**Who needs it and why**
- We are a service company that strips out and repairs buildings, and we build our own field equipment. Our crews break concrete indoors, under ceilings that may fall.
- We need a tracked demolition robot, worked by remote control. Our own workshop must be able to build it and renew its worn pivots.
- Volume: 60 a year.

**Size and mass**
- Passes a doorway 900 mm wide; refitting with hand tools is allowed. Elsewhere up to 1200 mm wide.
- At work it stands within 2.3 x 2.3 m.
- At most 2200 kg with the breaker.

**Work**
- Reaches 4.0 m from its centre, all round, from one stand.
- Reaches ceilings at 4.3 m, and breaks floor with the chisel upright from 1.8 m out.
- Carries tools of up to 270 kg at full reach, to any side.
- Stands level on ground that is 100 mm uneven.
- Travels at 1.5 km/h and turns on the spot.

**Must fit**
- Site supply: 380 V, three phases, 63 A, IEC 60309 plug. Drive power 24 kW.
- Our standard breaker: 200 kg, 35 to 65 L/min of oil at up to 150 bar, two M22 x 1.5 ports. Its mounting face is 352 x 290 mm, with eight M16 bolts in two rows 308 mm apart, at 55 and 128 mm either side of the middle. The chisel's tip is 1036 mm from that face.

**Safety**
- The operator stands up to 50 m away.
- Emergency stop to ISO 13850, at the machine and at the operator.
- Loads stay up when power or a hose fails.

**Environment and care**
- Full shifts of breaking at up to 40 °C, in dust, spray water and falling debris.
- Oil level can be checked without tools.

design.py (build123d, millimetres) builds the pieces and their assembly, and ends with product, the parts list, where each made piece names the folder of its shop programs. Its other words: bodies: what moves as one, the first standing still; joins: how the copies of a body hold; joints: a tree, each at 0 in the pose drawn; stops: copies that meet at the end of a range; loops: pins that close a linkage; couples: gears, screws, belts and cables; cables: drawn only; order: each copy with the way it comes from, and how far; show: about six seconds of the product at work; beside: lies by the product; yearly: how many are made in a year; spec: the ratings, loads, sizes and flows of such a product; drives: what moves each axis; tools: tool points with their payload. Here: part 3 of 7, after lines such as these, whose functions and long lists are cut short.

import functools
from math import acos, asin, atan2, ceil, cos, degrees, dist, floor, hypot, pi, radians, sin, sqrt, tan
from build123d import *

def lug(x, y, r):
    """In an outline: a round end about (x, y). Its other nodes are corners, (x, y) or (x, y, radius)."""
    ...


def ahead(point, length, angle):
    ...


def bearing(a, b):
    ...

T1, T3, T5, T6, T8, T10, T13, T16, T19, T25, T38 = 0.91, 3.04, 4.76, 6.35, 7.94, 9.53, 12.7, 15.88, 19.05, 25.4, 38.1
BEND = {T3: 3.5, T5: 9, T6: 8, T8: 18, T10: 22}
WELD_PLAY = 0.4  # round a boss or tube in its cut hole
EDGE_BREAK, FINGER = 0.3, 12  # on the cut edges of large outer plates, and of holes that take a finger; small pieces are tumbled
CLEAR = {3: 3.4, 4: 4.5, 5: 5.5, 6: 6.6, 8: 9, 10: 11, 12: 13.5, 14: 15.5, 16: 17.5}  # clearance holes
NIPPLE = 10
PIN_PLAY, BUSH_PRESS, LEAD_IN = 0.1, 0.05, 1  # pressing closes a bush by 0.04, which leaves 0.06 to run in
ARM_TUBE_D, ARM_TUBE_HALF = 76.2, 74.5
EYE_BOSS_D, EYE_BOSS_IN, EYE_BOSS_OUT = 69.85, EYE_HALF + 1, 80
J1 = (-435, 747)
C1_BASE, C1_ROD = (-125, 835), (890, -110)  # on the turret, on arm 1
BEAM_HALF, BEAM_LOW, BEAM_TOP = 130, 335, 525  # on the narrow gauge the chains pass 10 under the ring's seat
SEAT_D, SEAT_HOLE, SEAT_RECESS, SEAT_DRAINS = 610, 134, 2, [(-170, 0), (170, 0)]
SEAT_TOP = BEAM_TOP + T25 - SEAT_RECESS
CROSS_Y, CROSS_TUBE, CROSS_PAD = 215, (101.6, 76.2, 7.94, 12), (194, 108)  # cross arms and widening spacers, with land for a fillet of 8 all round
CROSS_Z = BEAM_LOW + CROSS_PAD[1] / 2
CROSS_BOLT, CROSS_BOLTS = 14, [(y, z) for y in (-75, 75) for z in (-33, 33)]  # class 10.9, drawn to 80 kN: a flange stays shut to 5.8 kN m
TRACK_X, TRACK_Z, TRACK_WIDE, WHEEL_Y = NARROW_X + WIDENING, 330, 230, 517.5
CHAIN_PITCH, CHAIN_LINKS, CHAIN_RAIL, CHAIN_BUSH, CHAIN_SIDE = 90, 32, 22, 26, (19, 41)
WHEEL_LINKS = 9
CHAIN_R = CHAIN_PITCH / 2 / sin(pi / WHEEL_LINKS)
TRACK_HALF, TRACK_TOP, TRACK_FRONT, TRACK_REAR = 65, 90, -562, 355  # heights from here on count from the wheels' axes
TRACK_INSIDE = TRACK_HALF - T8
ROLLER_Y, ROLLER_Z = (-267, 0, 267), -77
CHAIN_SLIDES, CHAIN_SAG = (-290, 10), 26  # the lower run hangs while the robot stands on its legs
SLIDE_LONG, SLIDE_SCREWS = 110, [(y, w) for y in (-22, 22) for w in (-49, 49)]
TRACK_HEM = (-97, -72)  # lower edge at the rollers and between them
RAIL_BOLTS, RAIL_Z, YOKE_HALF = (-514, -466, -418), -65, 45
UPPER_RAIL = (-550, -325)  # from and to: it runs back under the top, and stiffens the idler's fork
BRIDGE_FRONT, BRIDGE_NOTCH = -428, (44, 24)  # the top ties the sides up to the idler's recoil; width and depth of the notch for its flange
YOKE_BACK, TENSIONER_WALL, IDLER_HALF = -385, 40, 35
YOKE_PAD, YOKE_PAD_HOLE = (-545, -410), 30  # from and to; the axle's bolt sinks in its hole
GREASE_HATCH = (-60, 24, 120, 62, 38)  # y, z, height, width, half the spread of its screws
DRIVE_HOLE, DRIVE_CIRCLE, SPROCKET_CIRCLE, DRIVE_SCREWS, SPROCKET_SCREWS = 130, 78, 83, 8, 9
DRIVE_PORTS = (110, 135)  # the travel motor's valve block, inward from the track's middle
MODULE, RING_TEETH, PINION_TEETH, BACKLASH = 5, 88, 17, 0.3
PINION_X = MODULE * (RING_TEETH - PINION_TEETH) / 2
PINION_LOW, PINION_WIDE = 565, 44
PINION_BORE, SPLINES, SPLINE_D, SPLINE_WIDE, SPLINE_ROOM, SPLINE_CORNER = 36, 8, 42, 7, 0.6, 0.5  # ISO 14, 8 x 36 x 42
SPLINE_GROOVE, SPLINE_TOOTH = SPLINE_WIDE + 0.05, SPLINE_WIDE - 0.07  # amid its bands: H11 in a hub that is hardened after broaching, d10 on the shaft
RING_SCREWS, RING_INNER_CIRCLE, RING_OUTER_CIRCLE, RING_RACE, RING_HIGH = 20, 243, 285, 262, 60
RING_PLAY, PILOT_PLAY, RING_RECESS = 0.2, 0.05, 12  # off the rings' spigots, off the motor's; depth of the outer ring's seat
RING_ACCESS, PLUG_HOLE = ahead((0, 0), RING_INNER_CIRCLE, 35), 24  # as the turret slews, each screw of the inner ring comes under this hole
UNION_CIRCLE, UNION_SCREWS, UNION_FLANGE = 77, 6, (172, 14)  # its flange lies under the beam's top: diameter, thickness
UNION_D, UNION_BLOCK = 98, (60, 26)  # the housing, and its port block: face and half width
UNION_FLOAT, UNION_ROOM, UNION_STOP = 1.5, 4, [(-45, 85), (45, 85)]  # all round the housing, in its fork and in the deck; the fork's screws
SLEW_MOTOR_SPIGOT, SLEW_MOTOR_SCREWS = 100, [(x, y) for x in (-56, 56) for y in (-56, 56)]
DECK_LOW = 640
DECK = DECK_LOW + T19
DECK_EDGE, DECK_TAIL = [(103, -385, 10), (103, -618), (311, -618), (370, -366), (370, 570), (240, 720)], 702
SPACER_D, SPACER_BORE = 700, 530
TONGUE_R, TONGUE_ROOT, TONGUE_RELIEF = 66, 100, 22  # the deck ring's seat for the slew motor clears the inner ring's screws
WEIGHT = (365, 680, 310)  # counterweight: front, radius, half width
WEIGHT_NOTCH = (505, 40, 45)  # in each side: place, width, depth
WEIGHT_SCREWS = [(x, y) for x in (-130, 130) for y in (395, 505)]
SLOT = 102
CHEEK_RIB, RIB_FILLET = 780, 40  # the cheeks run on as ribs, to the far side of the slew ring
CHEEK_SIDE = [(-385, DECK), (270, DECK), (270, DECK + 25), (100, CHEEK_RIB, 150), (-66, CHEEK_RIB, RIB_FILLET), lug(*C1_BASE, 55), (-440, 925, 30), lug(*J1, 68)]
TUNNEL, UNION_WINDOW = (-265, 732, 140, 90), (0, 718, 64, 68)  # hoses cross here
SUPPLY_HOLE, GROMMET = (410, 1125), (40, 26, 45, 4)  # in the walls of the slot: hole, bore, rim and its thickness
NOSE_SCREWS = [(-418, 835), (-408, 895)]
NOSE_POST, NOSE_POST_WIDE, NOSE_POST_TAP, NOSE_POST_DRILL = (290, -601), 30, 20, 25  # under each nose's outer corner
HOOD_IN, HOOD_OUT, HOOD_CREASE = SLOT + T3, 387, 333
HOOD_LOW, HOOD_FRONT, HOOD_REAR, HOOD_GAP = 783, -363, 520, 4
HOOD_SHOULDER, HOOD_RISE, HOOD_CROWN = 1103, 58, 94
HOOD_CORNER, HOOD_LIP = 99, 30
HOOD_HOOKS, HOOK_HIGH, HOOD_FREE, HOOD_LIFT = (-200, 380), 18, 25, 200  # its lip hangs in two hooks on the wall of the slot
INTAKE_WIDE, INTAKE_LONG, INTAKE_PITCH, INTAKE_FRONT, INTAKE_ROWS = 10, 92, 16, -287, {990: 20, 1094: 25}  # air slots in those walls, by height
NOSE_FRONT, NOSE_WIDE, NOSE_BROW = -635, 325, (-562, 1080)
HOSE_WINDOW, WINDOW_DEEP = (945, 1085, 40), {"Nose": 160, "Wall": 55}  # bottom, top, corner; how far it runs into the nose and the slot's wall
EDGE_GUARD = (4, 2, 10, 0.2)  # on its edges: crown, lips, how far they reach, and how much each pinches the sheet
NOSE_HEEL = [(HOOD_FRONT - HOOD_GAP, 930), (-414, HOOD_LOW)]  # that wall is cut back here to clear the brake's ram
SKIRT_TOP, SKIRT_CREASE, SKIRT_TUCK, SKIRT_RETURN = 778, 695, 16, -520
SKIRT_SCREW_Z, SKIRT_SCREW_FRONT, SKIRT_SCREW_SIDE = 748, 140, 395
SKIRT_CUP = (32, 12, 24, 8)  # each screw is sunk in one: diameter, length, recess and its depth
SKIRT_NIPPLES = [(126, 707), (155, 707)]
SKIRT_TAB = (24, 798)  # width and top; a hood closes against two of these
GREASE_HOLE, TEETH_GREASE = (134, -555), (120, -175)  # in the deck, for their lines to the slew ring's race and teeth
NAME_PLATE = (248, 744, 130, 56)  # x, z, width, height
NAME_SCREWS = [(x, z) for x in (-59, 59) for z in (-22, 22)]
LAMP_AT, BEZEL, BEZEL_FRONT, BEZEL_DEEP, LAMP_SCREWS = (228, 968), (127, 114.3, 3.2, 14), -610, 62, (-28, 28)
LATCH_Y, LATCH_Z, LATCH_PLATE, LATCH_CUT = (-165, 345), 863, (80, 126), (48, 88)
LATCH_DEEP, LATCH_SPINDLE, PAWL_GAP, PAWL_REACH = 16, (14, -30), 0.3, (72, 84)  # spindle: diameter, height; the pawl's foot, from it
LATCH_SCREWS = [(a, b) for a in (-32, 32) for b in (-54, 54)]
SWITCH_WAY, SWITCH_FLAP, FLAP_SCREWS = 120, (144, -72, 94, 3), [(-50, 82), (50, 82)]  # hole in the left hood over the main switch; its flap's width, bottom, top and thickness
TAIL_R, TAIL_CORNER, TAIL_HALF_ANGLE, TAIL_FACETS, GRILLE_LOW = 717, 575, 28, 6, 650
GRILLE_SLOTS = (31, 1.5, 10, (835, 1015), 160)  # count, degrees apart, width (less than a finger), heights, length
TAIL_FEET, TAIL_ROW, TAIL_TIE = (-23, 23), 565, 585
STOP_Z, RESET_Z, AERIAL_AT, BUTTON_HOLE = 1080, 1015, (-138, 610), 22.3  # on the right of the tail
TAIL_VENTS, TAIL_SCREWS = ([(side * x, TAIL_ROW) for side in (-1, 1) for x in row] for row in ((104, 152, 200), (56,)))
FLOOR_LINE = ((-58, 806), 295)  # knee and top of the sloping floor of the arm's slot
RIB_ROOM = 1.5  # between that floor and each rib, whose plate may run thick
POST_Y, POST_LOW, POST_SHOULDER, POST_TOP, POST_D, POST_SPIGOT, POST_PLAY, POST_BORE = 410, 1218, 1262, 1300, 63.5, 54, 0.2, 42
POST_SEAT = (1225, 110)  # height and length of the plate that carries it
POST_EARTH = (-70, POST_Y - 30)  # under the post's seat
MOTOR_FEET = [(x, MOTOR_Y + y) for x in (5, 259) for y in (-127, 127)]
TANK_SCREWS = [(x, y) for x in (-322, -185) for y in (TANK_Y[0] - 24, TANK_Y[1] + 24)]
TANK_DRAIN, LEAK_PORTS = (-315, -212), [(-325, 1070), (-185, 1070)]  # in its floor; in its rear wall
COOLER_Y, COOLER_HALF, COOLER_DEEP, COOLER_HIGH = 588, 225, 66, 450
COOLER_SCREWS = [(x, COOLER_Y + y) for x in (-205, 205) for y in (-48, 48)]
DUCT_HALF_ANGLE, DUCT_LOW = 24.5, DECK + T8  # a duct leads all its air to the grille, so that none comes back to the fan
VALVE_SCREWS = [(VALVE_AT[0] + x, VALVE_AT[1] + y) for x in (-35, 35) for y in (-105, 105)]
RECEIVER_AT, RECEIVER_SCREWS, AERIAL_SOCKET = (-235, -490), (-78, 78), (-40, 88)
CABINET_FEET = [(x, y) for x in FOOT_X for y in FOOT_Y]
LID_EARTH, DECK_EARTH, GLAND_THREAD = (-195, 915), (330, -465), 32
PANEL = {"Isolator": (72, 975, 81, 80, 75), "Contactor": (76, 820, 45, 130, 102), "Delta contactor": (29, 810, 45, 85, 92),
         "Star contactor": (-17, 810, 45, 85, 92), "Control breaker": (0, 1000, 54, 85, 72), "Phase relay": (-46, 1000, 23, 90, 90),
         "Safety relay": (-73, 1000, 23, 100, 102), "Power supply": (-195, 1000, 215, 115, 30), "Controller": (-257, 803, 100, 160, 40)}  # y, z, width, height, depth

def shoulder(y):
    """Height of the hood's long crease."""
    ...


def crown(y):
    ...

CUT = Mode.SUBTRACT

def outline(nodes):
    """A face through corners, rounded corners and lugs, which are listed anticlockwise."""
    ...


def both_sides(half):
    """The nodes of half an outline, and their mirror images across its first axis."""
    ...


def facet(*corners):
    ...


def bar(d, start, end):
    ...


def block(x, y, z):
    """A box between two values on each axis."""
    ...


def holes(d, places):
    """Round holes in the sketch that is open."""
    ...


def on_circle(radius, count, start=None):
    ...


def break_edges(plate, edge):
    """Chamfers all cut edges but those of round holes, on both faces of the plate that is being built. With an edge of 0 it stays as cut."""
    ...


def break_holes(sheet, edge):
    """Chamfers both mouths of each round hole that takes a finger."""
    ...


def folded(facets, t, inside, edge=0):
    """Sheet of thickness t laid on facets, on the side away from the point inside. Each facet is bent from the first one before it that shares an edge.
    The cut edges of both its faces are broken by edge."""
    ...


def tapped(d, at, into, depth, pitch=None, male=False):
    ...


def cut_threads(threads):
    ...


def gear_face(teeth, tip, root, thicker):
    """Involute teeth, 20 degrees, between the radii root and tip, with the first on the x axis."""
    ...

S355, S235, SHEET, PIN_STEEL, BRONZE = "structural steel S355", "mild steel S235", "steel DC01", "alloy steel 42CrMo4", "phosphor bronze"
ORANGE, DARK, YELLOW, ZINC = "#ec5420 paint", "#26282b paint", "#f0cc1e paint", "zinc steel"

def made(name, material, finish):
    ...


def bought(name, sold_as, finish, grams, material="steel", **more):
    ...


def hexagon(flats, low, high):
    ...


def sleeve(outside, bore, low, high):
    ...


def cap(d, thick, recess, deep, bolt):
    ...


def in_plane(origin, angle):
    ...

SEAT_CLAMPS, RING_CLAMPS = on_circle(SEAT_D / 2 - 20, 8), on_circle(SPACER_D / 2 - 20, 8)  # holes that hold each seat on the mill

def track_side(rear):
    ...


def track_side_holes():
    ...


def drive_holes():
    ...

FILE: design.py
@made("Track outer side", S355, DARK)
def make_track_outer_side(edge=EDGE_BREAK):
    y, z, high, wide, screws = GREASE_HATCH
    with BuildPart() as plate:
        with BuildSketch():
            add(track_side([(TRACK_REAR, TRACK_HEM[0], 10), (TRACK_REAR, TRACK_TOP)]))
            track_side_holes()
            holes(wide - 18, [(y, z)])
            holes(8, [(y, z - screws), (y, z + screws)])
        extrude(amount=T8)
        break_edges(plate, edge)
    return plate.part


@made("Track inner side", S355, DARK)
def make_track_inner_side(edge=EDGE_BREAK):
    with BuildPart() as plate:
        with BuildSketch():
            add(track_side([lug(WHEEL_Y, 0, 96), (TRACK_REAR + 40, TRACK_TOP)]))
            track_side_holes()
            drive_holes()
        extrude(amount=T8)
        break_edges(plate, edge)
    return plate.part


@made("Drive plate", S355, DARK)
def make_drive_plate(edge=EDGE_BREAK):
    """Carries the chain's pull from the travel drive to the rear spacer"""
    front, level, half = CROSS_Y - CROSS_PAD[0] / 2, CROSS_Z - TRACK_Z, CROSS_PAD[1] / 2
    with BuildPart() as plate:
        with BuildSketch():
            add(outline([(front, level - half, 8), (CROSS_Y + 40, level - half, 60), lug(WHEEL_Y, 0, 92),
                         (front + CROSS_PAD[0] + 10, level + half, 60), (front, level + half, 8)]))
            holes(CROSS_BOLT, [(CROSS_Y + y, level + z) for y, z in CROSS_BOLTS])
            drive_holes()
        extrude(amount=T19)
        break_edges(plate, edge)
    return plate.part


@made("Track top", S355, DARK)
def make_track_top(edge=EDGE_BREAK):
    with BuildPart() as plate:
        with BuildSketch():
            add(outline(both_sides([(BRIDGE_FRONT, TRACK_INSIDE), (TRACK_REAR, TRACK_INSIDE)])))
            with Locations((BRIDGE_FRONT, 0)):
                RectangleRounded(2 * BRIDGE_NOTCH[1], BRIDGE_NOTCH[0], 8, mode=CUT)
            holes(6, [(slide + y, w) for slide in CHAIN_SLIDES for y, w in SLIDE_SCREWS])
        extrude(amount=T8)
        break_edges(plate, edge)
    return plate.part


@made("Track wall", S355, DARK)
def make_track_wall():
    """Behind the tensioner, and at the frame's rear end."""
    with BuildPart() as plate:
        with BuildSketch():
            add(outline(both_sides([(-36, TRACK_INSIDE), (TRACK_TOP - T8, TRACK_INSIDE)])))
            holes(CLEAR[12], [(0, 0)])
        extrude(amount=T13)
    return plate.part


@made("Chain slide", S355, DARK)
def make_chain_slide():
    with BuildPart() as plate:
        with BuildSketch():
            RectangleRounded(SLIDE_LONG, 2 * CHAIN_SIDE[1] + 4, 12)
        extrude(amount=T13)
    return plate.part


@made("Slide foot", S355, DARK)
def make_slide_foot():
    with BuildPart() as plate:
        with BuildSketch():
            RectangleRounded(SLIDE_LONG + 10, 2 * TRACK_HALF - 4, 8)
            holes(CLEAR[6], SLIDE_SCREWS)
        extrude(amount=T6)
    return plate.part


@made("Lower rail", S355, DARK)
def make_lower_rail():
    with BuildPart() as rail:
        with BuildSketch():
            with Locations((RAIL_BOLTS[1], RAIL_Z)):
                Rectangle(140, -2 * (RAIL_Z + YOKE_HALF))
            holes(12, [(y, RAIL_Z) for y in RAIL_BOLTS])
        extrude(amount=T16)
    return rail.part


@made("Upper rail", S355, DARK)
def make_upper_rail():
    with BuildPart() as rail:
        with BuildSketch():
            with Locations((UPPER_RAIL[0], TRACK_TOP - T8)):
                Rectangle(UPPER_RAIL[1] - UPPER_RAIL[0], TRACK_TOP - T8 - YOKE_HALF - 0.5, align=(Align.MIN, Align.MAX))
        extrude(amount=T16)
    return rail.part


@made("Yoke arm", S355, DARK)
def make_yoke_arm():
    with BuildPart() as arm:
        with BuildSketch():
            add(outline(both_sides([(-WHEEL_Y - 40, YOKE_HALF, 12), (YOKE_BACK, YOKE_HALF)])))
            holes(CLEAR[12], [(-WHEEL_Y, 0)])
        extrude(amount=T13)
    return arm.part


@made("Yoke pad", S355, DARK)
def make_yoke_pad():
    """Slides on the track frame's side with 1.4 of play, and takes the idler's side load"""
    with BuildPart() as pad:
        with BuildSketch():
            add(outline(both_sides([(y, YOKE_HALF, 8) for y in YOKE_PAD])))
            holes(YOKE_PAD_HOLE, [(-WHEEL_Y, 0)])
        extrude(amount=T8)
    return pad.part


@made("Yoke back", S355, DARK)
def make_yoke_back():
    with BuildPart() as plate:
        with BuildSketch():
            Rectangle(2 * YOKE_HALF, 2 * (IDLER_HALF + T13))
            holes(CLEAR[12], [(0, 0)])
        extrude(amount=T13)
    return plate.part


@made("Grease hatch", SHEET, DARK)
def make_grease_hatch():
    y, z, high, wide, screws = GREASE_HATCH
    with BuildPart() as plate:
        with BuildSketch():
            with Locations((y, z)):
                SlotOverall(high, wide, rotation=90)
            holes(CLEAR[8], [(y, z - screws), (y, z + screws)])
        extrude(amount=T3)
    return plate.part


TENSIONER_ENDS = YOKE_BACK + T13, TENSIONER_WALL
TENSIONER_THREADS = [tapped(12, (y, 0, 0), (way, 0, 0), 24) for y, way in zip(TENSIONER_ENDS, (1, -1))]


@bought("Tensioner", "track tensioner, grease cylinder with captive recoil spring, 18 kN", DARK, 7500, threads=TENSIONER_THREADS)
def make_tensioner():
    front, rear = TENSIONER_ENDS
    coils = [corner for k in range(9) for corner in ((front + 18 + 26 * k, 24), (front + 18 + 26 * k, 41, 8), (front + 36 + 26 * k, 41, 8),
                                                     (front + 36 + 26 * k, 24))]
    with BuildPart() as unit:
        with BuildSketch():
            add(outline([(front, 0), (front, 41), (front + 12, 41), (front + 12, 24), *coils, (front + 250, 24), (front + 250, 41), (front + 262, 41),
                         (front + 262, 30), (rear, 30), (rear, 0)]))
        revolve(axis=Axis.X)
        add([bar(14, (GREASE_HATCH[0], 20, 0), (GREASE_HATCH[0], 38, 0)), bar(6.5, (GREASE_HATCH[0], 20, 0), (GREASE_HATCH[0], 47, 0))])  # grease valve
        cut_threads(TENSIONER_THREADS)
    return unit.part


def axle_threads(half):
    return [tapped(12, (0, 0, w * half), (0, 0, -w), 24) for w in (-1, 1)]


def axle(half):
    with BuildPart() as shaft:
        add(bar(30, (0, 0, -half), (0, 0, half)))
        cut_threads(axle_threads(half))
    return shaft.part


def wheel(half_section):
    with BuildPart() as part:
        with BuildSketch(Plane.XZ):
            add(outline(both_sides(half_section)))
        revolve(axis=Axis.Z)
    return part.part


ROLLER, IDLER = "track roller on sealed bearings, for 90 mm chain", "track idler on sealed bearings, for 90 mm chain"
IDLER_R = CHAIN_R * cos(pi / WHEEL_LINKS) - CHAIN_RAIL - 0.2


@bought("Roller axle", ROLLER, "steel", 600, threads=axle_threads(TRACK_INSIDE))
def make_roller_axle():
    return axle(TRACK_INSIDE)


@bought("Roller", ROLLER, DARK, 2900)
def make_roller():
    tread = CHAIN_R - CHAIN_RAIL + ROLLER_Z - 0.1
    return wheel([(15.05, 55), (tread + 11, 55), (tread + 11, 46), (tread, 43)])


@bought("Idler axle", IDLER, "steel", 400, threads=axle_threads(IDLER_HALF))
def make_idler_axle():
    return axle(IDLER_HALF)


@bought("Idler", IDLER, DARK, 12000)
def make_idler():
    return wheel([(15.05, 34), (40, 34), (46, 12), (IDLER_R - 18, 12), (IDLER_R - 14, 34), (IDLER_R, 34), (IDLER_R, 17), (IDLER_R + 14, 14)])


TRAVEL_DRIVE = "hydraulic travel drive, piston motor 17 cm3 with planetary gearbox 37:1 and spring brake, 2 kNm at 230 bar"
DRIVE_THREADS = [tapped(10, (*at, -TRACK_INSIDE), (0, 0, 1), 16) for at in on_circle(DRIVE_CIRCLE, DRIVE_SCREWS)]
HUB_THREADS = [tapped(10, (*at, -15), (0, 0, -1), 18) for at in on_circle(SPROCKET_CIRCLE, SPROCKET_SCREWS)]


@bought("Travel motor", TRAVEL_DRIVE, DARK, 13000, "cast iron", threads=DRIVE_THREADS)
def make_travel_motor():
    with BuildPart() as motor:
        add([bar(DRIVE_HOLE, (0, 0, -DRIVE_PORTS[0]), (0, 0, -TRACK_INSIDE)), bar(186, (0, 0, -TRACK_INSIDE), (0, 0, -38)), bar(100, (0, 0, -38), (0, 0, 30)),
             block((-45, 45), (-40, 40), [-z for z in DRIVE_PORTS])])
        cut_threads(DRIVE_THREADS)
    return motor.part


@bought("Travel hub", TRAVEL_DRIVE, DARK, 9000, "cast iron", threads=HUB_THREADS)
def make_travel_hub():
    with BuildPart() as hub:
        with BuildSketch(Plane.XZ):
            Polygon((50.05, -37), (96, -37), (96, -15), (70, -15), (70, 62), (66, 64), (66, 72), (62, 76), (0, 76), (0, 31), (50.05, 31), align=None)
        revolve(axis=Axis.Z)
        add([bar(14, (0, y, 72), (0, y, 76)) for y in (-38, 38)], mode=CUT)  # oil plugs
        cut_threads(HUB_THREADS)
    return hub.part


def chain_pin(k):
    """Pin k of the chain, which starts behind the sprocket and runs forward over the top."""
    run, half = 2 * WHEEL_Y / CHAIN_PITCH, CHAIN_LINKS / 2
    way, k = 1 if k % CHAIN_LINKS < half else -1, k % half + 0.5
    if k <= WHEEL_LINKS / 4:
        y, z = ahead((WHEEL_Y, 0), CHAIN_R, 360 * k / WHEEL_LINKS)
    elif k <= WHEEL_LINKS / 4 + run:
        y, z = WHEEL_Y - (k - WHEEL_LINKS / 4) * CHAIN_PITCH, CHAIN_R
        z += CHAIN_SAG * (1 - (y / WHEEL_Y) ** 2) if way < 0 else 0
    else:
        y, z = ahead((-WHEEL_Y, 0), CHAIN_R, 360 * (k - run) / WHEEL_LINKS)
    return way * y, way * z


@bought("Sprocket", "track sprocket for 90 mm chain, 18 half-pitch teeth, hardened", DARK, 6500)
def make_sprocket():
    with BuildPart() as sprocket:
        with BuildSketch():
            Circle(CHAIN_R + 4)
            holes(140.1, [(0, 0)])
            holes(CHAIN_BUSH + 3, on_circle(CHAIN_R + 1.35, 2 * WHEEL_LINKS, 0))
            holes(CLEAR[10], on_circle(SPROCKET_CIRCLE, SPROCKET_SCREWS))
        extrude(amount=15, both=True)
    return sprocket.part

@bought("Track chain", "steel track chain, 90 mm pitch, 32 links, 230 mm shoes with rubber pads", "#232427 paint", 92000)
def make_track_chain():
    inner, outer = CHAIN_SIDE
    half, middle = TRACK_WIDE / 2, CHAIN_PITCH / 2
    with BuildPart() as link:  # from a pin along +x, with its shoe toward -y
        for z, start, end in ((inner, 0, middle + 8), (inner + 11, middle - 8, CHAIN_PITCH)):  # cranked side bars
            with BuildSketch(Plane.XY.offset(z), Plane.XY.offset(-z - 11)):
                add(outline([lug(0, 0, 19), (22, -CHAIN_RAIL), (end, -CHAIN_RAIL), (end, CHAIN_RAIL), (10, CHAIN_RAIL)] if start == 0 else
                            [(start, -CHAIN_RAIL), (end - 22, -CHAIN_RAIL), lug(end, 0, 20), (end - 10, CHAIN_RAIL), (start, CHAIN_RAIL)]))
            extrude(amount=11)
        add([bar(CHAIN_BUSH, (0, 0, -inner), (0, 0, inner)), bar(16, (0, 0, -outer - 3), (0, 0, outer + 3))])
        add(block((middle - 41, middle + 41), (-CHAIN_RAIL - 6, -CHAIN_RAIL), (-half, half)))
        with BuildSketch():  # rubber pad
            Polygon((middle - 38, -CHAIN_RAIL - 6), (middle - 31, -CHAIN_RAIL - 31), (middle + 31, -CHAIN_RAIL - 31),
                    (middle + 38, -CHAIN_RAIL - 6), align=None)
        extrude(amount=half - 2, both=True)
        add([Pos(middle, -CHAIN_RAIL, z) * Rot(-90, 0, 0) * hexagon(17, 0, 13) for z in (-88, 88)])
    with BuildPart() as chain:
        add([in_plane(chain_pin(k), bearing(chain_pin(k), chain_pin(k + 1))) * link.part for k in range(CHAIN_LINKS)])
    return chain.part


# ======== Slew ring, drive and rotary union
SLEW_RING = "four-point ball slewing bearing 610, internal gear 88 teeth module 5, sealed"
SPACER_LOW = DECK_LOW - T38
RING_TOP = SPACER_LOW + RING_RECESS
RING_THREADS = [tapped(12, (*at, RING_TOP), (0, 0, -1), 30) for at in on_circle(RING_OUTER_CIRCLE, RING_SCREWS)]


@bought("Slew inner ring", SLEW_RING, "steel", 28000)
def make_slew_inner_ring():
    pitch = MODULE * RING_TEETH / 2
    with BuildPart() as ring:
        with BuildSketch(Plane.XY.offset(SEAT_TOP)):
            Circle(RING_RACE - RING_PLAY / 2)
            add(gear_face(RING_TEETH, pitch + 1.25 * MODULE, pitch - 0.7 * MODULE, BACKLASH), mode=CUT)
            holes(CLEAR[12], on_circle(RING_INNER_CIRCLE, RING_SCREWS))
        extrude(amount=RING_HIGH)
        chamfer(ring.edges().group_by(Axis.Z)[0].sort_by(SortBy.LENGTH)[-1], LEAD_IN / 2)
    return ring.part


@bought("Slew outer ring", SLEW_RING, DARK, 33000, threads=RING_THREADS)
def make_slew_outer_ring():
    with BuildPart() as ring:
        with BuildSketch(Plane.XY.offset(SEAT_TOP + 8)):
            Circle((SEAT_D - RING_PLAY) / 2)
            Circle(RING_RACE, mode=CUT)
        extrude(amount=RING_TOP - SEAT_TOP - 8)
        chamfer(ring.edges().filter_by(GeomType.CIRCLE), LEAD_IN)
        cut_threads(RING_THREADS)
    return ring.part


@made("Slew pinion", PIN_STEEL, "steel")
def make_slew_pinion():
    pitch = MODULE * PINION_TEETH / 2
    root = pitch - 1.25 * MODULE
    with BuildPart() as pinion:
        with BuildSketch() as teeth:
            add(gear_face(PINION_TEETH, pitch + MODULE + 0.2, root, -BACKLASH))
            fillet([corner for corner in teeth.vertices() if hypot(corner.X, corner.Y) < root + 0.01], 0.53 * MODULE)
            with PolarLocations(0, SPLINES // 2, angular_range=180):
                RectangleRounded(SPLINE_D + SPLINE_ROOM, SPLINE_GROOVE, SPLINE_CORNER, mode=CUT)
        extrude(amount=PINION_WIDE)
        add(sleeve(2 * (pitch + MODULE), PINION_BORE, 0, PINION_WIDE), mode=Mode.INTERSECT)
    return pinion.part


SLEW_MOTOR = "hydraulic orbital motor 400 cm3 with spring brake and crossover relief valves, splined shaft 8 x 36 x 42 on two taper roller bearings"
SLEW_SHAFT_THREAD = [tapped(12, (0, 0, PINION_LOW + 0.5), (0, 0, 1), 26)]


@bought("Slew motor", SLEW_MOTOR, "#3a4048 paint", 21000, "cast iron")
def make_slew_motor():
    with BuildPart() as motor:
        with BuildSketch(Plane.XY.offset(DECK)):
            RectangleRounded(138, 138, 14)
            holes(CLEAR[12], SLEW_MOTOR_SCREWS)
        extrude(amount=16)
        add([bar(SLEW_MOTOR_SPIGOT - PILOT_PLAY, (0, 0, PINION_LOW + PINION_WIDE + 8), (0, 0, DECK)), bar(104, (0, 0, DECK), (0, 0, DECK + 235)),
             block((-36, 36), (-80, -40), (DECK + 160, DECK + 225))])
        add(bar(50.1, (0, 0, PINION_LOW), (0, 0, DECK + 80)), mode=CUT)
    return motor.part


@bought("Slew motor shaft", SLEW_MOTOR, "steel", 2400, threads=SLEW_SHAFT_THREAD)
def make_slew_motor_shaft():
    top = PINION_LOW + PINION_WIDE
    with BuildPart() as shaft:
        with BuildSketch(Plane.XY.offset(PINION_LOW + 0.5)):
            with PolarLocations(0, SPLINES // 2, angular_range=180):
                Rectangle(SPLINE_D + 1, SPLINE_TOOTH)
            Circle(SPLINE_D / 2, mode=Mode.INTERSECT)
            Circle((PINION_BORE - 0.03) / 2)
        extrude(amount=PINION_WIDE - 0.5)
        add(bar(50, (0, 0, top), (0, 0, DECK + 79)))
        cut_threads(SLEW_SHAFT_THREAD)
    return shaft.part


UNION = "hydraulic rotary union, 4 ways, 250 bar, with 6-way slip ring"
UNION_FLANGE_LOW = BEAM_TOP - T13 - UNION_FLANGE[1]
UNION_LOW, UNION_COLLAR = DECK - 50, (80, DECK + 85, DECK + 95)  # the housing turns between the stem's shoulder and its collar: diameter, from, to


@bought("Union stem", UNION, "steel", 7000)
def make_union_stem():
    collar, low, high = UNION_COLLAR
    with BuildPart() as stem:
        add([bar(90, (0, 0, BEAM_TOP - 45), (0, 0, UNION_LOW - 0.05)), bar(UNION_FLANGE[0], (0, 0, UNION_FLANGE_LOW), (0, 0, BEAM_TOP - T13)),
             bar(SEAT_HOLE - 0.5, (0, 0, BEAM_TOP - T13), (0, 0, BEAM_TOP - 3)), bar(70, (0, 0, BEAM_TOP), (0, 0, DECK + 100)),
             bar(collar, (0, 0, low), (0, 0, high))])
        add([bar(CLEAR[8], (*at, UNION_FLANGE_LOW), (*at, BEAM_TOP)) for at in on_circle(UNION_CIRCLE, UNION_SCREWS)], mode=CUT)
    return stem.part


@bought("Union housing", UNION, "#3a4048 paint", 6500, "cast iron")
def make_union_housing():
    (face, half), (collar, low, high) = UNION_BLOCK, UNION_COLLAR
    with BuildPart() as housing:
        add([bar(UNION_D, (0, 0, UNION_LOW), (0, 0, DECK + 110)), bar(70, (0, 0, DECK + 110), (0, 0, DECK + 165)),
             block((-face, -40), (-half, half), (DECK - 6, DECK + 100))])
        add([bar(70.1, (0, 0, UNION_LOW), (0, 0, DECK + 101)), bar(collar + 0.1, (0, 0, low - 0.05), (0, 0, high + 0.05))], mode=CUT)
    return housing.part


def union_keyhole(play):
    face, half = UNION_BLOCK
    with BuildSketch(mode=Mode.PRIVATE) as keyhole:
        Circle(UNION_D / 2 + play)
        RectangleRounded(face + play, 2 * (half + play), play, align=(Align.MAX, Align.CENTER))
    return keyhole.sketch


@made("Union stop", S355, ZINC)
def make_union_stop():
    """A loose fork: it takes the housing round by its port block, and lets it float on the stem. It also keeps dirt out of the slew gear."""
    with BuildPart() as plate:
        with BuildSketch():
            add(outline([(-76, -46, 8), (76, -46, 8), (76, 104, 20), (-76, 104, 20)]))
            add(union_keyhole(UNION_FLOAT), mode=CUT)
            holes(CLEAR[10], UNION_STOP)
        extrude(amount=T6)
    return plate.part


# ======== Turret frame
TAIL_FOOT_AT = [ahead((0, 0), TAIL_R - 42, 90 + angle) for angle in TAIL_FEET]
DECK_TAPS = {6: [DECK_EARTH], 8: TANK_SCREWS + COOLER_SCREWS + VALVE_SCREWS + TAIL_FOOT_AT + CABINET_FEET + [(RECEIVER_AT[0], RECEIVER_AT[1] +
        y) for y in RECEIVER_SCREWS],
             10: UNION_STOP, 12: MOTOR_FEET + [(PINION_X + x, y) for x, y in SLEW_MOTOR_SCREWS]}


@made("Deck", S355, DARK)
def make_deck(edge=EDGE_BREAK):
    with BuildPart() as plate:
        with BuildSketch():
            add(outline(DECK_EDGE + [(-n[0], *n[1:]) for n in reversed(DECK_EDGE)]))
            Circle(DECK_TAIL, mode=Mode.INTERSECT)
            add(union_keyhole(UNION_ROOM), mode=CUT)
            holes(PLUG_HOLE, [GREASE_HOLE, RING_ACCESS])
            holes(CLEAR[6], [TEETH_GREASE])
            holes(40, [TANK_DRAIN])
            holes(SLEW_MOTOR_SPIGOT + 2, [(PINION_X, 0)])
            holes(CLEAR[12], on_circle(RING_OUTER_CIRCLE, RING_SCREWS))
            holes(CLEAR[16], WEIGHT_SCREWS)
            for thread, places in DECK_TAPS.items():
                holes(thread, places)
        extrude(amount=T19)
        break_edges(plate, edge)
    return plate.part


@bought("Deck plug", "ribbed blanking plug with a rim, for a 24 mm hole", "black plastic", 4, "HDPE")
def make_deck_plug():
    with BuildPart() as plug:
        add([bar(PLUG_HOLE + 0.04, (0, 0, -12), (0, 0, 0)), bar(PLUG_HOLE + 6, (0, 0, 0), (0, 0, 2))])
    return plug.part


def deck_ring_blank(bore_stock=0):
    with BuildPart() as ring:
        with BuildSketch():
            Circle(SPACER_D / 2)
            Circle(SPACER_BORE / 2, mode=CUT)
            add(outline([lug(PINION_X, 0, TONGUE_R), (SPACER_BORE / 2, -TONGUE_ROOT), (SPACER_BORE / 2, TONGUE_ROOT)]))
            holes(SLEW_MOTOR_SPIGOT - bore_stock, [(PINION_X, 0)])
            holes(CLEAR[12], on_circle(RING_OUTER_CIRCLE, RING_SCREWS) + [(PINION_X + x, y) for x, y in SLEW_MOTOR_SCREWS if x > 0])
            holes(CLEAR[8], RING_CLAMPS)
        extrude(amount=T38)
    return ring.part


@made("Deck ring", S355, DARK)
def make_deck_ring():
    """Its recess centres the turret on the slew ring, and its tongue the slew motor: both are machined in one set-up after welding"""
    with BuildPart() as ring:
        add(deck_ring_blank())
        with BuildSketch():
            Circle(SEAT_D / 2)
        extrude(amount=RING_RECESS, mode=CUT)
        with BuildSketch():
            Circle(RING_RACE)
        extrude(amount=TONGUE_RELIEF, mode=CUT)
    return ring.part


@made("Counterweight", S235, DARK)
def make_counterweight(edge=EDGE_BREAK):
    (front, radius, half), (at, wide, deep) = WEIGHT, WEIGHT_NOTCH
    with BuildPart() as plate:
        with BuildSketch():
            with Locations((0, front + radius / 2)):
                RectangleRounded(2 * half, radius, 25)
            Circle(radius, mode=Mode.INTERSECT)
            with Locations((-half, at), (half, at)):
                RectangleRounded(2 * deep, wide, 15, mode=CUT)
            holes(16, WEIGHT_SCREWS)
        extrude(amount=T38)
        break_edges(plate, edge)
    return plate.part


def hose_way(y, z, wide, high):
    with Locations((y, z)):
        RectangleRounded(wide, high, 20, mode=CUT)


@made("Cheek", S355, DARK)
def make_cheek():
    with BuildPart() as plate:
        with BuildSketch(Plane.YZ):
            add(outline(CHEEK_SIDE))
            holes(ARM_TUBE_D + WELD_PLAY, [J1])
            holes(EYE_BOSS_D + WELD_PLAY, [C1_BASE])
            holes(8, NOSE_SCREWS)
            hose_way(*TUNNEL)
            hose_way(*UNION_WINDOW)
        extrude(amount=T16)
    return plate.part


WINDOW_MIDDLE = sum(HOSE_WINDOW[:2]) / 2
WINDOW_HALVES = {"Wall": Pos(HOOD_FRONT, WINDOW_MIDDLE), "Nose": in_plane((HOOD_FRONT - HOOD_GAP, WINDOW_MIDDLE), 180)}


def hose_window(half, grown=0):
    """One part of it, from the sheet's edge along +x."""
    low, high, corner = HOSE_WINDOW
    up = (high - low) / 2 + grown
    return outline(both_sides([(WINDOW_DEEP[half] + grown, up, corner + grown), (0, up)]))


def edge_guard(half):
    crown, lip, grip, pinch = EDGE_GUARD
    with BuildPart() as guard:
        with BuildSketch():
            add(hose_window(half, grip))
            add(hose_window(half, -crown), mode=CUT)
        extrude(amount=T3 / 2 + lip, both=True)
        rims = [edge for face in guard.faces().filter_by(Axis.Z) for edge in face.edges() if edge.center().X > 1]
        fillet([edge for edge in rims if hose_window(half).is_inside((edge.center().X, edge.center().Y, 0))], lip + 1)
        with BuildSketch():
            add(hose_window(half, grip))
            add(hose_window(half), mode=CUT)
        extrude(amount=T3 / 2 - pinch, both=True, mode=CUT)
    return guard.part


@bought("Nose edge guard", "self-gripping rubber edge guard for 3 mm sheet, 14 x 7, cut to 430", "black rubber", 50, "rubber NBR")
def make_nose_edge_guard():
    return edge_guard("Nose")


@bought("Wall edge guard", "self-gripping rubber edge guard for 3 mm sheet, 14 x 7, cut to 220", "black rubber", 26, "rubber NBR")
def make_wall_edge_guard():
    return edge_guard("Wall")


@made("Bay wall", SHEET, DARK)
def make_bay_wall(edge=EDGE_BREAK):
    with BuildPart() as wall:
        with BuildSketch(Plane.YZ):
            add(outline([(HOOD_FRONT, DECK + 12), (-48, DECK + 12), (-48, 795, 20), (150, 1035, 20), (HOOD_REAR, 1075), (HOOD_REAR, crown(HOOD_REAR)),
                         (HOOD_FRONT, crown(HOOD_FRONT))]))
            holes(EYE_BOSS_D + 20, [C1_BASE])
            holes(GROMMET[0], [SUPPLY_HOLE])
            add(WINDOW_HALVES["Wall"] * hose_window("Wall"), mode=CUT)
            hose_way(*TUNNEL)
            with Locations(*[(INTAKE_FRONT + INTAKE_PITCH * k, z) for z, count in INTAKE_ROWS.items() for k in range(count)]):
                SlotOverall(INTAKE_LONG, INTAKE_WIDE, rotation=90, mode=CUT)
        extrude(amount=T3)
        break_edges(wall, edge)
    return wall.part


@made("Hood hook", S355, DARK)
def make_hood_hook():
    """Stands out along +x from the slot's wall; the hood's lip rests on y = 0"""
    notch = T3 + 0.5
    with BuildPart() as hook:
        with BuildSketch():
            add(outline([(0, -22), (7, -22), (17, -6, 6), (17, HOOK_HIGH, 3), (notch + 5, HOOK_HIGH), (notch, HOOK_HIGH - 9), (notch, 0), (0, 0)]))
        extrude(amount=T6 / 2, both=True)
    return hook.part


@made("Nose post", S355, DARK)
def make_nose_post():
    with BuildPart() as post:
        with BuildSketch(Plane.XZ):
            with Locations((0, (DECK + HOOD_LOW) / 2)):
                Rectangle(NOSE_POST_WIDE, HOOD_LOW - DECK)
        extrude(amount=T19 / 2, both=True)
        add(bar(8, (0, 0, HOOD_LOW), (0, 0, HOOD_LOW - NOSE_POST_TAP)), mode=CUT)
        add(bar(6.8, (0, 0, HOOD_LOW), (0, 0, HOOD_LOW - NOSE_POST_DRILL)), mode=CUT)
    return post.part


@made("Slot floor", SHEET, DARK)
def make_slot_floor():
    knee, top = FLOOR_LINE
    line = [(knee[0], DECK), knee, (top, crown(top) - T3), (HOOD_REAR, crown(HOOD_REAR) - T3)]
    slope = Vector(0, -HOOD_RISE, HOOD_REAR - HOOD_FRONT).normalized()
    post = Vector(0, POST_Y, crown(POST_Y) - T3 / 2)
    with BuildPart() as floor:
        add(folded([facet((-SLOT, *a), (SLOT, *a), (SLOT, *b), (-SLOT, *b)) for a, b in zip(line, line[1:])], T3, (0, 400, DECK)))
        add(bar(POST_D + 4 * WELD_PLAY, post - slope * 5, post + slope * 5), mode=CUT)
        add([block((side * (SLOT - T16 - RIB_ROOM), side * SLOT), (knee[0] - T3, knee[0]), (DECK, CHEEK_RIB + RIB_FILLET / 2)) for side in (-1, 1)], mode=CUT)  # over the ribs
    return floor.part


@made("Post seat", S355, DARK)
def make_post_seat():
    with BuildPart() as plate:
        with BuildSketch():
            Rectangle(2 * SLOT, POST_SEAT[1])
            holes(POST_D + WELD_PLAY, [(0, 0)])
            holes(6, [(POST_EARTH[0], POST_EARTH[1] - POST_Y)])
        extrude(amount=T10)
    return plate.part


@made("Tail tie", S355, DARK)
def make_tail_tie():
    """The tail's cap is screwed down on it"""
    with BuildPart() as plate:
        with BuildSketch():
            add(outline([(-HOOD_IN, HOOD_REAR), (HOOD_IN, HOOD_REAR), (75, TAIL_TIE, 10), (-75, TAIL_TIE, 10)]))
            holes(8, TAIL_SCREWS)
        extrude(amount=T10)
    return plate.part


@bought("Grommet", "rubber grommet for a 40 mm hole in 3 mm sheet, bore 26", "black rubber", 12, "rubber EPDM")
def make_grommet():
    hole, bore, rim, thick = GROMMET
    with BuildPart() as grommet:
        with BuildSketch(Plane.XZ):
            add(outline(both_sides([(hole / 2, T3 / 2), (rim / 2, T3 / 2), (hole / 2, T3 / 2 + thick), (bore / 2, T3 / 2 + thick, 2)])))
        revolve(axis=Axis.Z)
    return grommet.part


@made("Skirt post", S355, DARK)
def make_skirt_post():
    """Stands on the deck's rim; x points outward from the skirt's inside"""
    face = -SKIRT_CUP[1]
    with BuildPart() as post:
        with BuildSketch():
            add(outline([(-36, DECK), (-SKIRT_TUCK - 2, DECK), (-SKIRT_TUCK - 2, SKIRT_SCREW_Z - 22), (face, SKIRT_SCREW_Z - 16), (face, SKIRT_SCREW_Z + 14),
                         (-30, SKIRT_SCREW_Z + 14), (-30, SKIRT_SCREW_Z - 16)]))
        extrude(amount=T19 / 2, both=True)
        add(bar(8, (face, SKIRT_SCREW_Z, 0), (-30, SKIRT_SCREW_Z, 0)), mode=CUT)
    return post.part


# ======== Skirts, noses, hoods and tail: the left ones, and their mirror images
HOOD_MIDDLE = (240, 0, 900)
NOSE_REAR, HOOD_HEEL, TAIL_FRONT = HOOD_FRONT - HOOD_GAP, HOOD_REAR - HOOD_CORNER, HOOD_REAR + HOOD_GAP


def inset(corners, by):
    """The corners of an open plan that runs anticlockwise, moved inward."""
    ways = [bearing(a, b) for a, b in zip(corners, corners[1:])]
    return [ahead(corner, by / cos(radians(b - a) / 2), (a + b) / 2 + 90) for corner, a, b in zip(corners, ways[:1] + ways, ways + ways[-1:])]


def band(low, low_z, high, high_z):
    """Facets between two plans."""
    return [facet((*low[k], low_z), (*low[k + 1], low_z), (*high[k + 1], high_z), (*high[k], high_z)) for k in range(len(low) - 1)]


def flaps(root, root_z, rim, rim_z):
    """Facets that are each bent from the plan root, with a relief at every corner; the slits between them are welded up."""
    ways = [bearing(a, b) for a, b in zip(root, root[1:])]
    reliefs = [0, *(max(1.2, BEND[T3] * tan(radians(b - a) / 2) + 0.5) for a, b in zip(ways, ways[1:])), 0]
    corner = lambda plan, z, k, by, way: (*ahead(plan[k], by if reliefs[k] else 0, way), z)
    return [facet(corner(root, root_z, k, reliefs[k], way), corner(root, root_z, k + 1, -reliefs[k + 1], way), corner(rim, rim_z, k + 1, -0.3, way),
                  corner(rim, rim_z, k, 0.3, way))
            for k, way in enumerate(ways)]


def skirt(front_holes, edge):
    plan = [(HOOD_IN, NOSE_FRONT), (NOSE_WIDE, NOSE_FRONT), (HOOD_OUT, NOSE_REAR), (HOOD_OUT, HOOD_HEEL)]
    with BuildPart() as part:
        add(folded(band(plan, SKIRT_CREASE, plan, SKIRT_TOP) + flaps(plan, SKIRT_CREASE, inset(plan, SKIRT_TUCK), DECK_LOW) +
                   band([(HOOD_IN, SKIRT_RETURN), plan[0]], SKIRT_CREASE, [(HOOD_IN, SKIRT_RETURN), plan[0]], SKIRT_TOP), T3, HOOD_MIDDLE, edge))
        add(bar(SKIRT_CUP[2], (HOOD_OUT - 5, SKIRT_SCREW_SIDE, SKIRT_SCREW_Z), (HOOD_OUT + 5, SKIRT_SCREW_SIDE, SKIRT_SCREW_Z)), mode=CUT)
        for d, x, z in [(SKIRT_CUP[2], SKIRT_SCREW_FRONT, SKIRT_SCREW_Z), *front_holes]:
            add(bar(d, (x, NOSE_FRONT + 5, z), (x, NOSE_FRONT - 5, z)), mode=CUT)
        break_holes(part, edge)
    return part.part


@made("Skirt cup", S355, DARK)
def make_skirt_cup():
    return cap(*SKIRT_CUP, 8)


@made("Left skirt", SHEET, DARK)
def make_left_skirt(edge=EDGE_BREAK):
    return skirt([(NIPPLE + WELD_PLAY, *at) for at in SKIRT_NIPPLES] + [(3, NAME_PLATE[0] + x, NAME_PLATE[1] + z) for x, z in NAME_SCREWS], edge)


@made("Right skirt", SHEET, DARK)
def make_right_skirt(edge=EDGE_BREAK):
    return mirror(skirt((), edge), Plane.YZ)


@made("Skirt tab", SHEET, DARK)
def make_skirt_tab():
    """Drawn about a latch's spindle: the pawl swings in under its rounded edge, and holds the hood down"""
    wide, top = SKIRT_TAB
    with BuildPart() as tab:
        with BuildSketch():
            with Locations((0, top - LATCH_Z - LATCH_SPINDLE[1])):
                RectangleRounded(wide, PAWL_REACH[0], 6, align=(Align.CENTER, Align.MAX))
            Circle(PAWL_REACH[0] - 0.3, mode=Mode.INTERSECT)
        extrude(amount=-T6)
    return tab.part


@made("Name plate", "aluminium 5052-H32", "aluminium")
def make_name_plate():
    with BuildPart() as plate:
        with BuildSketch():
            RectangleRounded(*NAME_PLATE[2:], 5)
            holes(CLEAR[3], NAME_SCREWS)
        extrude(amount=T1)
    return plate.part


BROW_OUT = (NOSE_WIDE + (HOOD_OUT - NOSE_WIDE) * (NOSE_BROW[0] - NOSE_FRONT) / (NOSE_REAR - NOSE_FRONT), *NOSE_BROW)
BROW_IN, NOSE_SHOULDER = (HOOD_IN, *NOSE_BROW), (HOOD_OUT, NOSE_REAR, shoulder(NOSE_REAR))
NOSE_TOP_IN, NOSE_TOP_OUT = ((x, NOSE_REAR, crown(NOSE_REAR)) for x in (HOOD_IN, HOOD_CREASE))


@made("Left nose", SHEET, DARK)
def make_left_nose(edge=EDGE_BREAK):
    chin_in, chin_out = (HOOD_IN, NOSE_FRONT, HOOD_LOW), (NOSE_WIDE, NOSE_FRONT, HOOD_LOW)
    lean = atan2(NOSE_BROW[0] - NOSE_FRONT, NOSE_BROW[1] - HOOD_LOW)
    window = Plane(origin=(LAMP_AT[0], NOSE_FRONT + (LAMP_AT[1] - HOOD_LOW) * tan(lean) - T3 / 2 / cos(lean), LAMP_AT[1]), x_dir=(1, 0, 0),
                   z_dir=(0, -cos(lean), sin(lean)))
    with BuildPart() as nose:
        add(folded([facet(chin_in, chin_out, BROW_OUT, BROW_IN), facet(chin_out, (HOOD_OUT, NOSE_REAR, HOOD_LOW), NOSE_SHOULDER, BROW_OUT),
                    facet(chin_in, BROW_IN, NOSE_TOP_IN, *((HOOD_IN, *at) for at in NOSE_HEEL))], T3, HOOD_MIDDLE, edge))
        with BuildSketch(window):
            RectangleRounded(BEZEL[0] + WELD_PLAY / 2, (BEZEL[1] + T3 * sin(lean)) / cos(lean) + 2 * WELD_PLAY, BEZEL[3])
        extrude(amount=T3, both=True, mode=CUT)
        add([bar(d, (SLOT - 1, *at), (HOOD_IN + 1, *at)) for d, at in [(ARM_TUBE_D + 24, J1)] + [(CLEAR[8], at) for at in NOSE_SCREWS]], mode=CUT)
        with BuildSketch(Plane.YZ.offset(SLOT)):
            add(WINDOW_HALVES["Nose"] * hose_window("Nose"))
        extrude(amount=T3, mode=CUT)
    return nose.part


@made("Right nose", SHEET, DARK)
def make_right_nose(edge=EDGE_BREAK):
    return mirror(make_left_nose(edge), Plane.YZ)


@made("Left nose top", SHEET, DARK)
def make_left_nose_top():
    with BuildPart() as top:
        add(folded([facet(BROW_IN, BROW_OUT, NOSE_TOP_OUT, NOSE_TOP_IN), facet(BROW_OUT, NOSE_SHOULDER, NOSE_TOP_OUT)], T3, HOOD_MIDDLE))
    return top.part


@made("Right nose top", SHEET, DARK)
def make_right_nose_top():
    return mirror(make_left_nose_top(), Plane.YZ)


@made("Nose ear", SHEET, DARK)
def make_nose_ear():
    leg = HOOD_CORNER - 2
    with BuildPart() as ear:
        with BuildSketch(Plane.YZ):
            Polygon((NOSE_REAR, HOOD_LOW), (NOSE_REAR + leg, HOOD_LOW), (NOSE_REAR + leg, HOOD_LOW + 2), (NOSE_REAR + 2, HOOD_LOW + leg),
                    (NOSE_REAR, HOOD_LOW + leg), align=None)
        extrude(amount=T3)
    return ear.part


@made("Nose gusset", S355, DARK)
def make_nose_gusset():
    """Ties the nose's front to its flank, and is bolted down on the post"""
    front = NOSE_FRONT + T5 * (NOSE_BROW[0] - NOSE_FRONT) / (NOSE_BROW[1] - HOOD_LOW)
    flank = lambda y: (NOSE_WIDE + (HOOD_OUT - NOSE_WIDE) * (y - NOSE_FRONT) / (NOSE_REAR - NOSE_FRONT), y)
    with BuildPart() as plate:
        with BuildSketch():
            add(outline([(190, front), (*flank(front), 8), flank(-520), (330, -520), (190, -612)]))
            holes(CLEAR[8], [NOSE_POST])
        extrude(amount=T5 / 2, both=True)
    return plate.part


@made("Lamp bezel", S235, DARK)
def make_lamp_bezel():
    wide, high, wall, corner = BEZEL
    with BuildPart() as tube:
        with BuildSketch():
            RectangleRounded(wide, high, corner)
            RectangleRounded(wide - 2 * wall, high - 2 * wall, corner - wall, mode=CUT)
        extrude(amount=BEZEL_DEEP)
    return tube.part


@made("Lamp back", SHEET, DARK)
def make_lamp_back():
    with BuildPart() as plate:
        with BuildSketch():
            RectangleRounded(BEZEL[0] + 10, BEZEL[1] + 10, BEZEL[3] + 5)
            holes(CLEAR[6], [(x, 0) for x in LAMP_SCREWS])
            holes(14, [(0, 0)])
        extrude(amount=-T3)
    return plate.part


LAMP = "LED work lamp 24 V 27 W, nine cells"
LAMP_THREADS = [tapped(6, (x, 0, 0), (0, 0, 1), 12) for x in LAMP_SCREWS]


@bought("Lamp housing", LAMP, "black paint", 420, "aluminium", threads=LAMP_THREADS)
def make_lamp_housing():
    with BuildPart() as housing:
        with BuildSketch():
            RectangleRounded(104, 102, 14)
        extrude(amount=46)
        cut_threads(LAMP_THREADS)
    return housing.part


@bought("Lamp lens", LAMP, "#d8d8d4 plastic", 60, "PC")
def make_lamp_lens():
    with BuildPart() as lens:
        with BuildSketch(Plane.XY.offset(46)):
            RectangleRounded(96, 94, 12)
        extrude(amount=5)
        with Locations((0, 0, 51)):
            with GridLocations(29, 29, 3, 3):
                Cone(12, 6, 4, align=(Align.CENTER, Align.CENTER, Align.MIN))
    return lens.part


def hood_sheet(edge):
    front, rear = HOOD_FRONT, HOOD_REAR
    line = lambda x, height, down=0: [(x, y, height(y) - down) for y in (front, rear)]
    lines = line(HOOD_OUT, shoulder), line(HOOD_CREASE, crown), line(HOOD_IN + T3, crown), line(HOOD_IN + T3, crown, HOOD_LIP)
    side = facet(*lines[0], *((HOOD_OUT, *at) for at in ((rear, HOOD_LOW + HOOD_CORNER), (HOOD_HEEL, HOOD_LOW), (front + HOOD_CORNER, HOOD_LOW),
                                                         (front, HOOD_LOW + HOOD_CORNER))))
    with BuildPart() as hood:
        add(folded([side] + [facet(*a, *b[::-1]) for a, b in zip(lines, lines[1:])], T3, HOOD_MIDDLE, edge))
        with BuildSketch(Plane.YZ.offset(HOOD_OUT)):
            with Locations(*[(y, LATCH_Z) for y in LATCH_Y]):
                RectangleRounded(*LATCH_CUT, 4)
                with Locations(*LATCH_SCREWS):
                    Circle(CLEAR[5] / 2)
        extrude(amount=T3, mode=CUT)
    return hood.part


@made("Left hood", SHEET, ORANGE)
def make_left_hood(edge=EDGE_BREAK):
    """A hand reaches the main switch through it"""
    y, z = PANEL["Isolator"][:2]
    with BuildPart() as hood:
        add(hood_sheet(edge))
        add([bar(d, (HOOD_OUT - 5, y + a, z + b), (HOOD_OUT + 5, y + a, z + b)) for d, row in ((SWITCH_WAY, [(0, 0)]), (CLEAR[5], FLAP_SCREWS))
             for a, b in row], mode=CUT)
        break_holes(hood, edge)
    return hood.part


@made("Right hood", SHEET, ORANGE)
def make_right_hood(edge=EDGE_BREAK):
    return mirror(hood_sheet(edge), Plane.YZ)


@bought("Switch flap", "EPDM rubber sheet 3 mm, cut to 144 x 166, with two holes of 5.5", "black rubber", 90, "rubber EPDM")
def make_switch_flap():
    """Hangs over the main switch's handle, and is lifted by hand"""
    wide, low, high, thick = SWITCH_FLAP
    with BuildPart() as flap:
        with BuildSketch():
            add(outline([(-wide / 2, low, 10), (wide / 2, low, 10), (wide / 2, high), (-wide / 2, high)]))
            holes(CLEAR[5], FLAP_SCREWS)
        extrude(amount=thick)
    return flap.part


@made("Flap strip", SHEET, YELLOW)
def make_flap_strip():
    with BuildPart() as strip:
        with BuildSketch():
            with Locations((0, FLAP_SCREWS[0][1])):
                RectangleRounded(SWITCH_FLAP[0], 24, 5)
            holes(CLEAR[5], FLAP_SCREWS)
        extrude(amount=T3)
    return strip.part


LATCH = "flush lever compression latch with lock, quarter turn, 80 x 126"
PAWL_FACE = -LATCH_DEEP - PAWL_GAP
SPINDLE_THREAD = [tapped(8, (0, 0, PAWL_FACE), (0, 0, 1), 12)]


@bought("Hood latch", LATCH, "black paint", 320, "zinc")
def make_hood_latch():
    with BuildPart() as latch:
        with BuildSketch():
            RectangleRounded(*LATCH_PLATE, 8)
            holes(CLEAR[5], LATCH_SCREWS)
        extrude(amount=5)
        with BuildSketch():
            RectangleRounded(LATCH_CUT[0] - 1, LATCH_CUT[1] - 1, 4)
        extrude(amount=-LATCH_DEEP)
        add([block((-20, 20), (-38, 40), (1, 5)), block((-20, 20), (18, 40), (3 - LATCH_DEEP, 5))], mode=CUT)  # finger well
        add([block((-18, 18), (-36, 18), (0, 7)), bar(14, (0, -6, 0), (0, -6, 9))])  # lever and lock
        add(bar(LATCH_SPINDLE[0] + 0.1, (0, LATCH_SPINDLE[1], -LATCH_DEEP), (0, LATCH_SPINDLE[1], -1)), mode=CUT)
    return latch.part


@bought("Latch spindle", LATCH, ZINC, 14, threads=SPINDLE_THREAD)
def make_latch_spindle():
    with BuildPart() as spindle:
        add(bar(LATCH_SPINDLE[0], (0, 0, PAWL_FACE), (0, 0, -1)))
        cut_threads(SPINDLE_THREAD)
    return spindle.part


@bought("Latch pawl", LATCH, ZINC, 70)
def make_latch_pawl():
    near, far = PAWL_REACH
    with BuildPart() as pawl:  # its foot bears on the inside of the skirt, under the tab
        add([block((-10, 10), (-far, 12), (PAWL_FACE - 4, PAWL_FACE)), block((-10, 10), (-far, -near), (PAWL_FACE - 4, -T3))])
        add(bar(CLEAR[8], (0, 0, PAWL_FACE - 4), (0, 0, PAWL_FACE)), mode=CUT)
    return pawl.part


TAIL_TOP, TAIL_SHOULDER = crown(TAIL_FRONT), shoulder(TAIL_FRONT)
TAIL_ARC = [ahead((0, 0), TAIL_R + 1, 90 - TAIL_HALF_ANGLE * (1 - 2 * k / TAIL_FACETS)) for k in range(TAIL_FACETS + 1)]
TAIL_PLAN = [(HOOD_OUT, TAIL_FRONT), (HOOD_OUT, TAIL_CORNER), *TAIL_ARC, (-HOOD_OUT, TAIL_CORNER), (-HOOD_OUT, TAIL_FRONT)]
STOP_BUTTON_PLACE, RESET_PLACE = (Plane(origin=(-(HOOD_OUT + TAIL_ARC[0][0]) / 2, (TAIL_CORNER + TAIL_ARC[0][1]) / 2, z),
                                        z_dir=(*ahead((0, 0), 1, 270 - bearing(TAIL_PLAN[1], TAIL_PLAN[2])), 0)).location * Pos(0, 0, T3)
                                  for z in (STOP_Z, RESET_Z))
AERIAL_PLACE = Pos(*AERIAL_AT, TAIL_TOP + T3)


@made("Left tail post", SHEET, DARK)
def make_left_tail_post(edge=EDGE_BREAK):
    front = HOOD_HEEL + HOOD_GAP
    plan = [(HOOD_OUT, front), *TAIL_PLAN[1:3]]
    side = [(front, SKIRT_CREASE), (TAIL_CORNER, SKIRT_CREASE), (TAIL_CORNER, TAIL_SHOULDER), (TAIL_FRONT, TAIL_SHOULDER),
            (TAIL_FRONT, HOOD_LOW + HOOD_CORNER - 2), (front, HOOD_LOW - 2)]
    hem = inset(plan, SKIRT_TUCK)
    hem[2] = ahead(hem[2], -8, bearing(*plan[1:]))  # clear of the grille
    with BuildPart() as post:
        add(folded([facet(*((HOOD_OUT, *at) for at in side))] + band(plan[1:], SKIRT_CREASE, plan[1:], TAIL_SHOULDER) +
                   flaps(plan, SKIRT_CREASE, hem, DECK_LOW), T3, HOOD_MIDDLE, edge))
    return post.part

@made("Right tail post", SHEET, DARK)
def make_right_tail_post(edge=EDGE_BREAK):
    with BuildPart() as post:
        add(mirror(make_left_tail_post(edge), Plane.YZ, mode=Mode.PRIVATE))
        add([place * bar(BUTTON_HOLE, (0, 0, -2 * T3), (0, 0, T3)) for place in (STOP_BUTTON_PLACE, RESET_PLACE)], mode=CUT)
    return post.part


@made("Tail grille", SHEET, DARK)
def make_tail_grille(edge=EDGE_BREAK):
    count, step, wide, rows, long = GRILLE_SLOTS
    with BuildPart() as grille:
        with BuildSketch(Plane.XZ.rotated((0, 0, 90 - TAIL_HALF_ANGLE + 0.005))):
            Polygon((TAIL_R, GRILLE_LOW), (TAIL_R + T3, GRILLE_LOW), (TAIL_R + T3, TAIL_SHOULDER), (TAIL_R, TAIL_SHOULDER), align=None)
        revolve(axis=Axis.Z, revolution_arc=2 * TAIL_HALF_ANGLE - 0.01)
        with BuildSketch(*[Plane.YZ.rotated((0, 0, 90 + step * (k - count // 2))).offset(TAIL_R) for k in range(count)]):
            with Locations(*[(0, z) for z in rows]):
                SlotOverall(long, wide, rotation=90)
        extrude(amount=2 * T3, both=True, mode=CUT)
        break_edges(grille, edge)
    return grille.part


@made("Tail cap", SHEET, DARK)
def make_tail_cap(edge=EDGE_BREAK):
    rim = inset(TAIL_PLAN, HOOD_OUT - HOOD_CREASE)
    with BuildPart() as part:  # its sloping rim is folded in facets
        add(folded([facet(*((*at, TAIL_TOP) for at in rim))] + flaps(rim, TAIL_TOP, TAIL_PLAN, TAIL_SHOULDER), T3, HOOD_MIDDLE, edge))
        add([bar(d, (*at, TAIL_TOP - 1), (*at, TAIL_TOP + 2 * T3)) for d, row in ((14, TAIL_VENTS), (CLEAR[8], TAIL_SCREWS), (BUTTON_HOLE, [AERIAL_AT]))
             for at in row], mode=CUT)
        break_holes(part, edge)
    return part.part


DUCT_EDGE = (COOLER_HALF + 1.5, COOLER_Y + COOLER_DEEP / 2 + 1.5), ahead((0, 0), TAIL_R, 90 - DUCT_HALF_ANGLE)


@made("Duct side", SHEET, DARK)
def make_duct_side():
    with BuildPart() as plate:
        with BuildSketch():
            Rectangle(dist(*DUCT_EDGE) - 1.3, DECK + COOLER_HIGH - T3 - DUCT_LOW, align=(Align.MIN, Align.MIN))
        extrude(amount=T3 / 2, both=True)
    return plate.part


@made("Duct top", SHEET, DARK)
def make_duct_top():
    (x, y), way = DUCT_EDGE[0], bearing(*DUCT_EDGE)
    far = ahead((x + 4, y), dist(*DUCT_EDGE) + 20, way)
    with BuildPart() as plate:
        with BuildSketch():
            Polygon((-x - 4, y), (x + 4, y), far, (0, 2 * TAIL_R), (-far[0], far[1]), align=None)
            Circle(TAIL_R, mode=Mode.INTERSECT)
        extrude(amount=T3)
    return plate.part


@made("Tail foot", S355, DARK)
def make_tail_foot():
    with BuildPart() as foot:
        with BuildSketch():
            add(outline(both_sides([(TAIL_R - 60, 22, 10), (TAIL_R - 0.4, 22)])))
            holes(CLEAR[8], [(TAIL_R - 42, 0)])
        extrude(amount=T6)
    return foot.part


STOP_BUTTON = "latching emergency stop for a 22 mm hole, mushroom head, two NC contacts, IP67"
BUTTON_THREAD = [tapped(22, (0, 0, -0.5), (0, 0, -1), 12.5, 1.5, True)]


@bought("Stop button", STOP_BUTTON, "red plastic", 56, "PA6", threads=BUTTON_THREAD)
def make_stop_button():
    with BuildPart() as button:
        with BuildSketch(Plane.XZ):
            add(outline([(0, -47), (10, -47), (10, -13), (11, -13), (11, 0), (14.75, 0), (14.75, 11), (9, 11), (9, 20), (20, 20), (20, 39, 9), (0, 39)]))
        revolve(axis=Axis.Z)
    return button.part


@bought("Stop button nut", STOP_BUTTON, "grey plastic", 4, "PA6", threads=[tapped(22, (0, 0, -T3), (0, 0, -1), 6, 1.5)])
def make_stop_button_nut():
    return sleeve(29, 22, -T3 - 6, -T3)
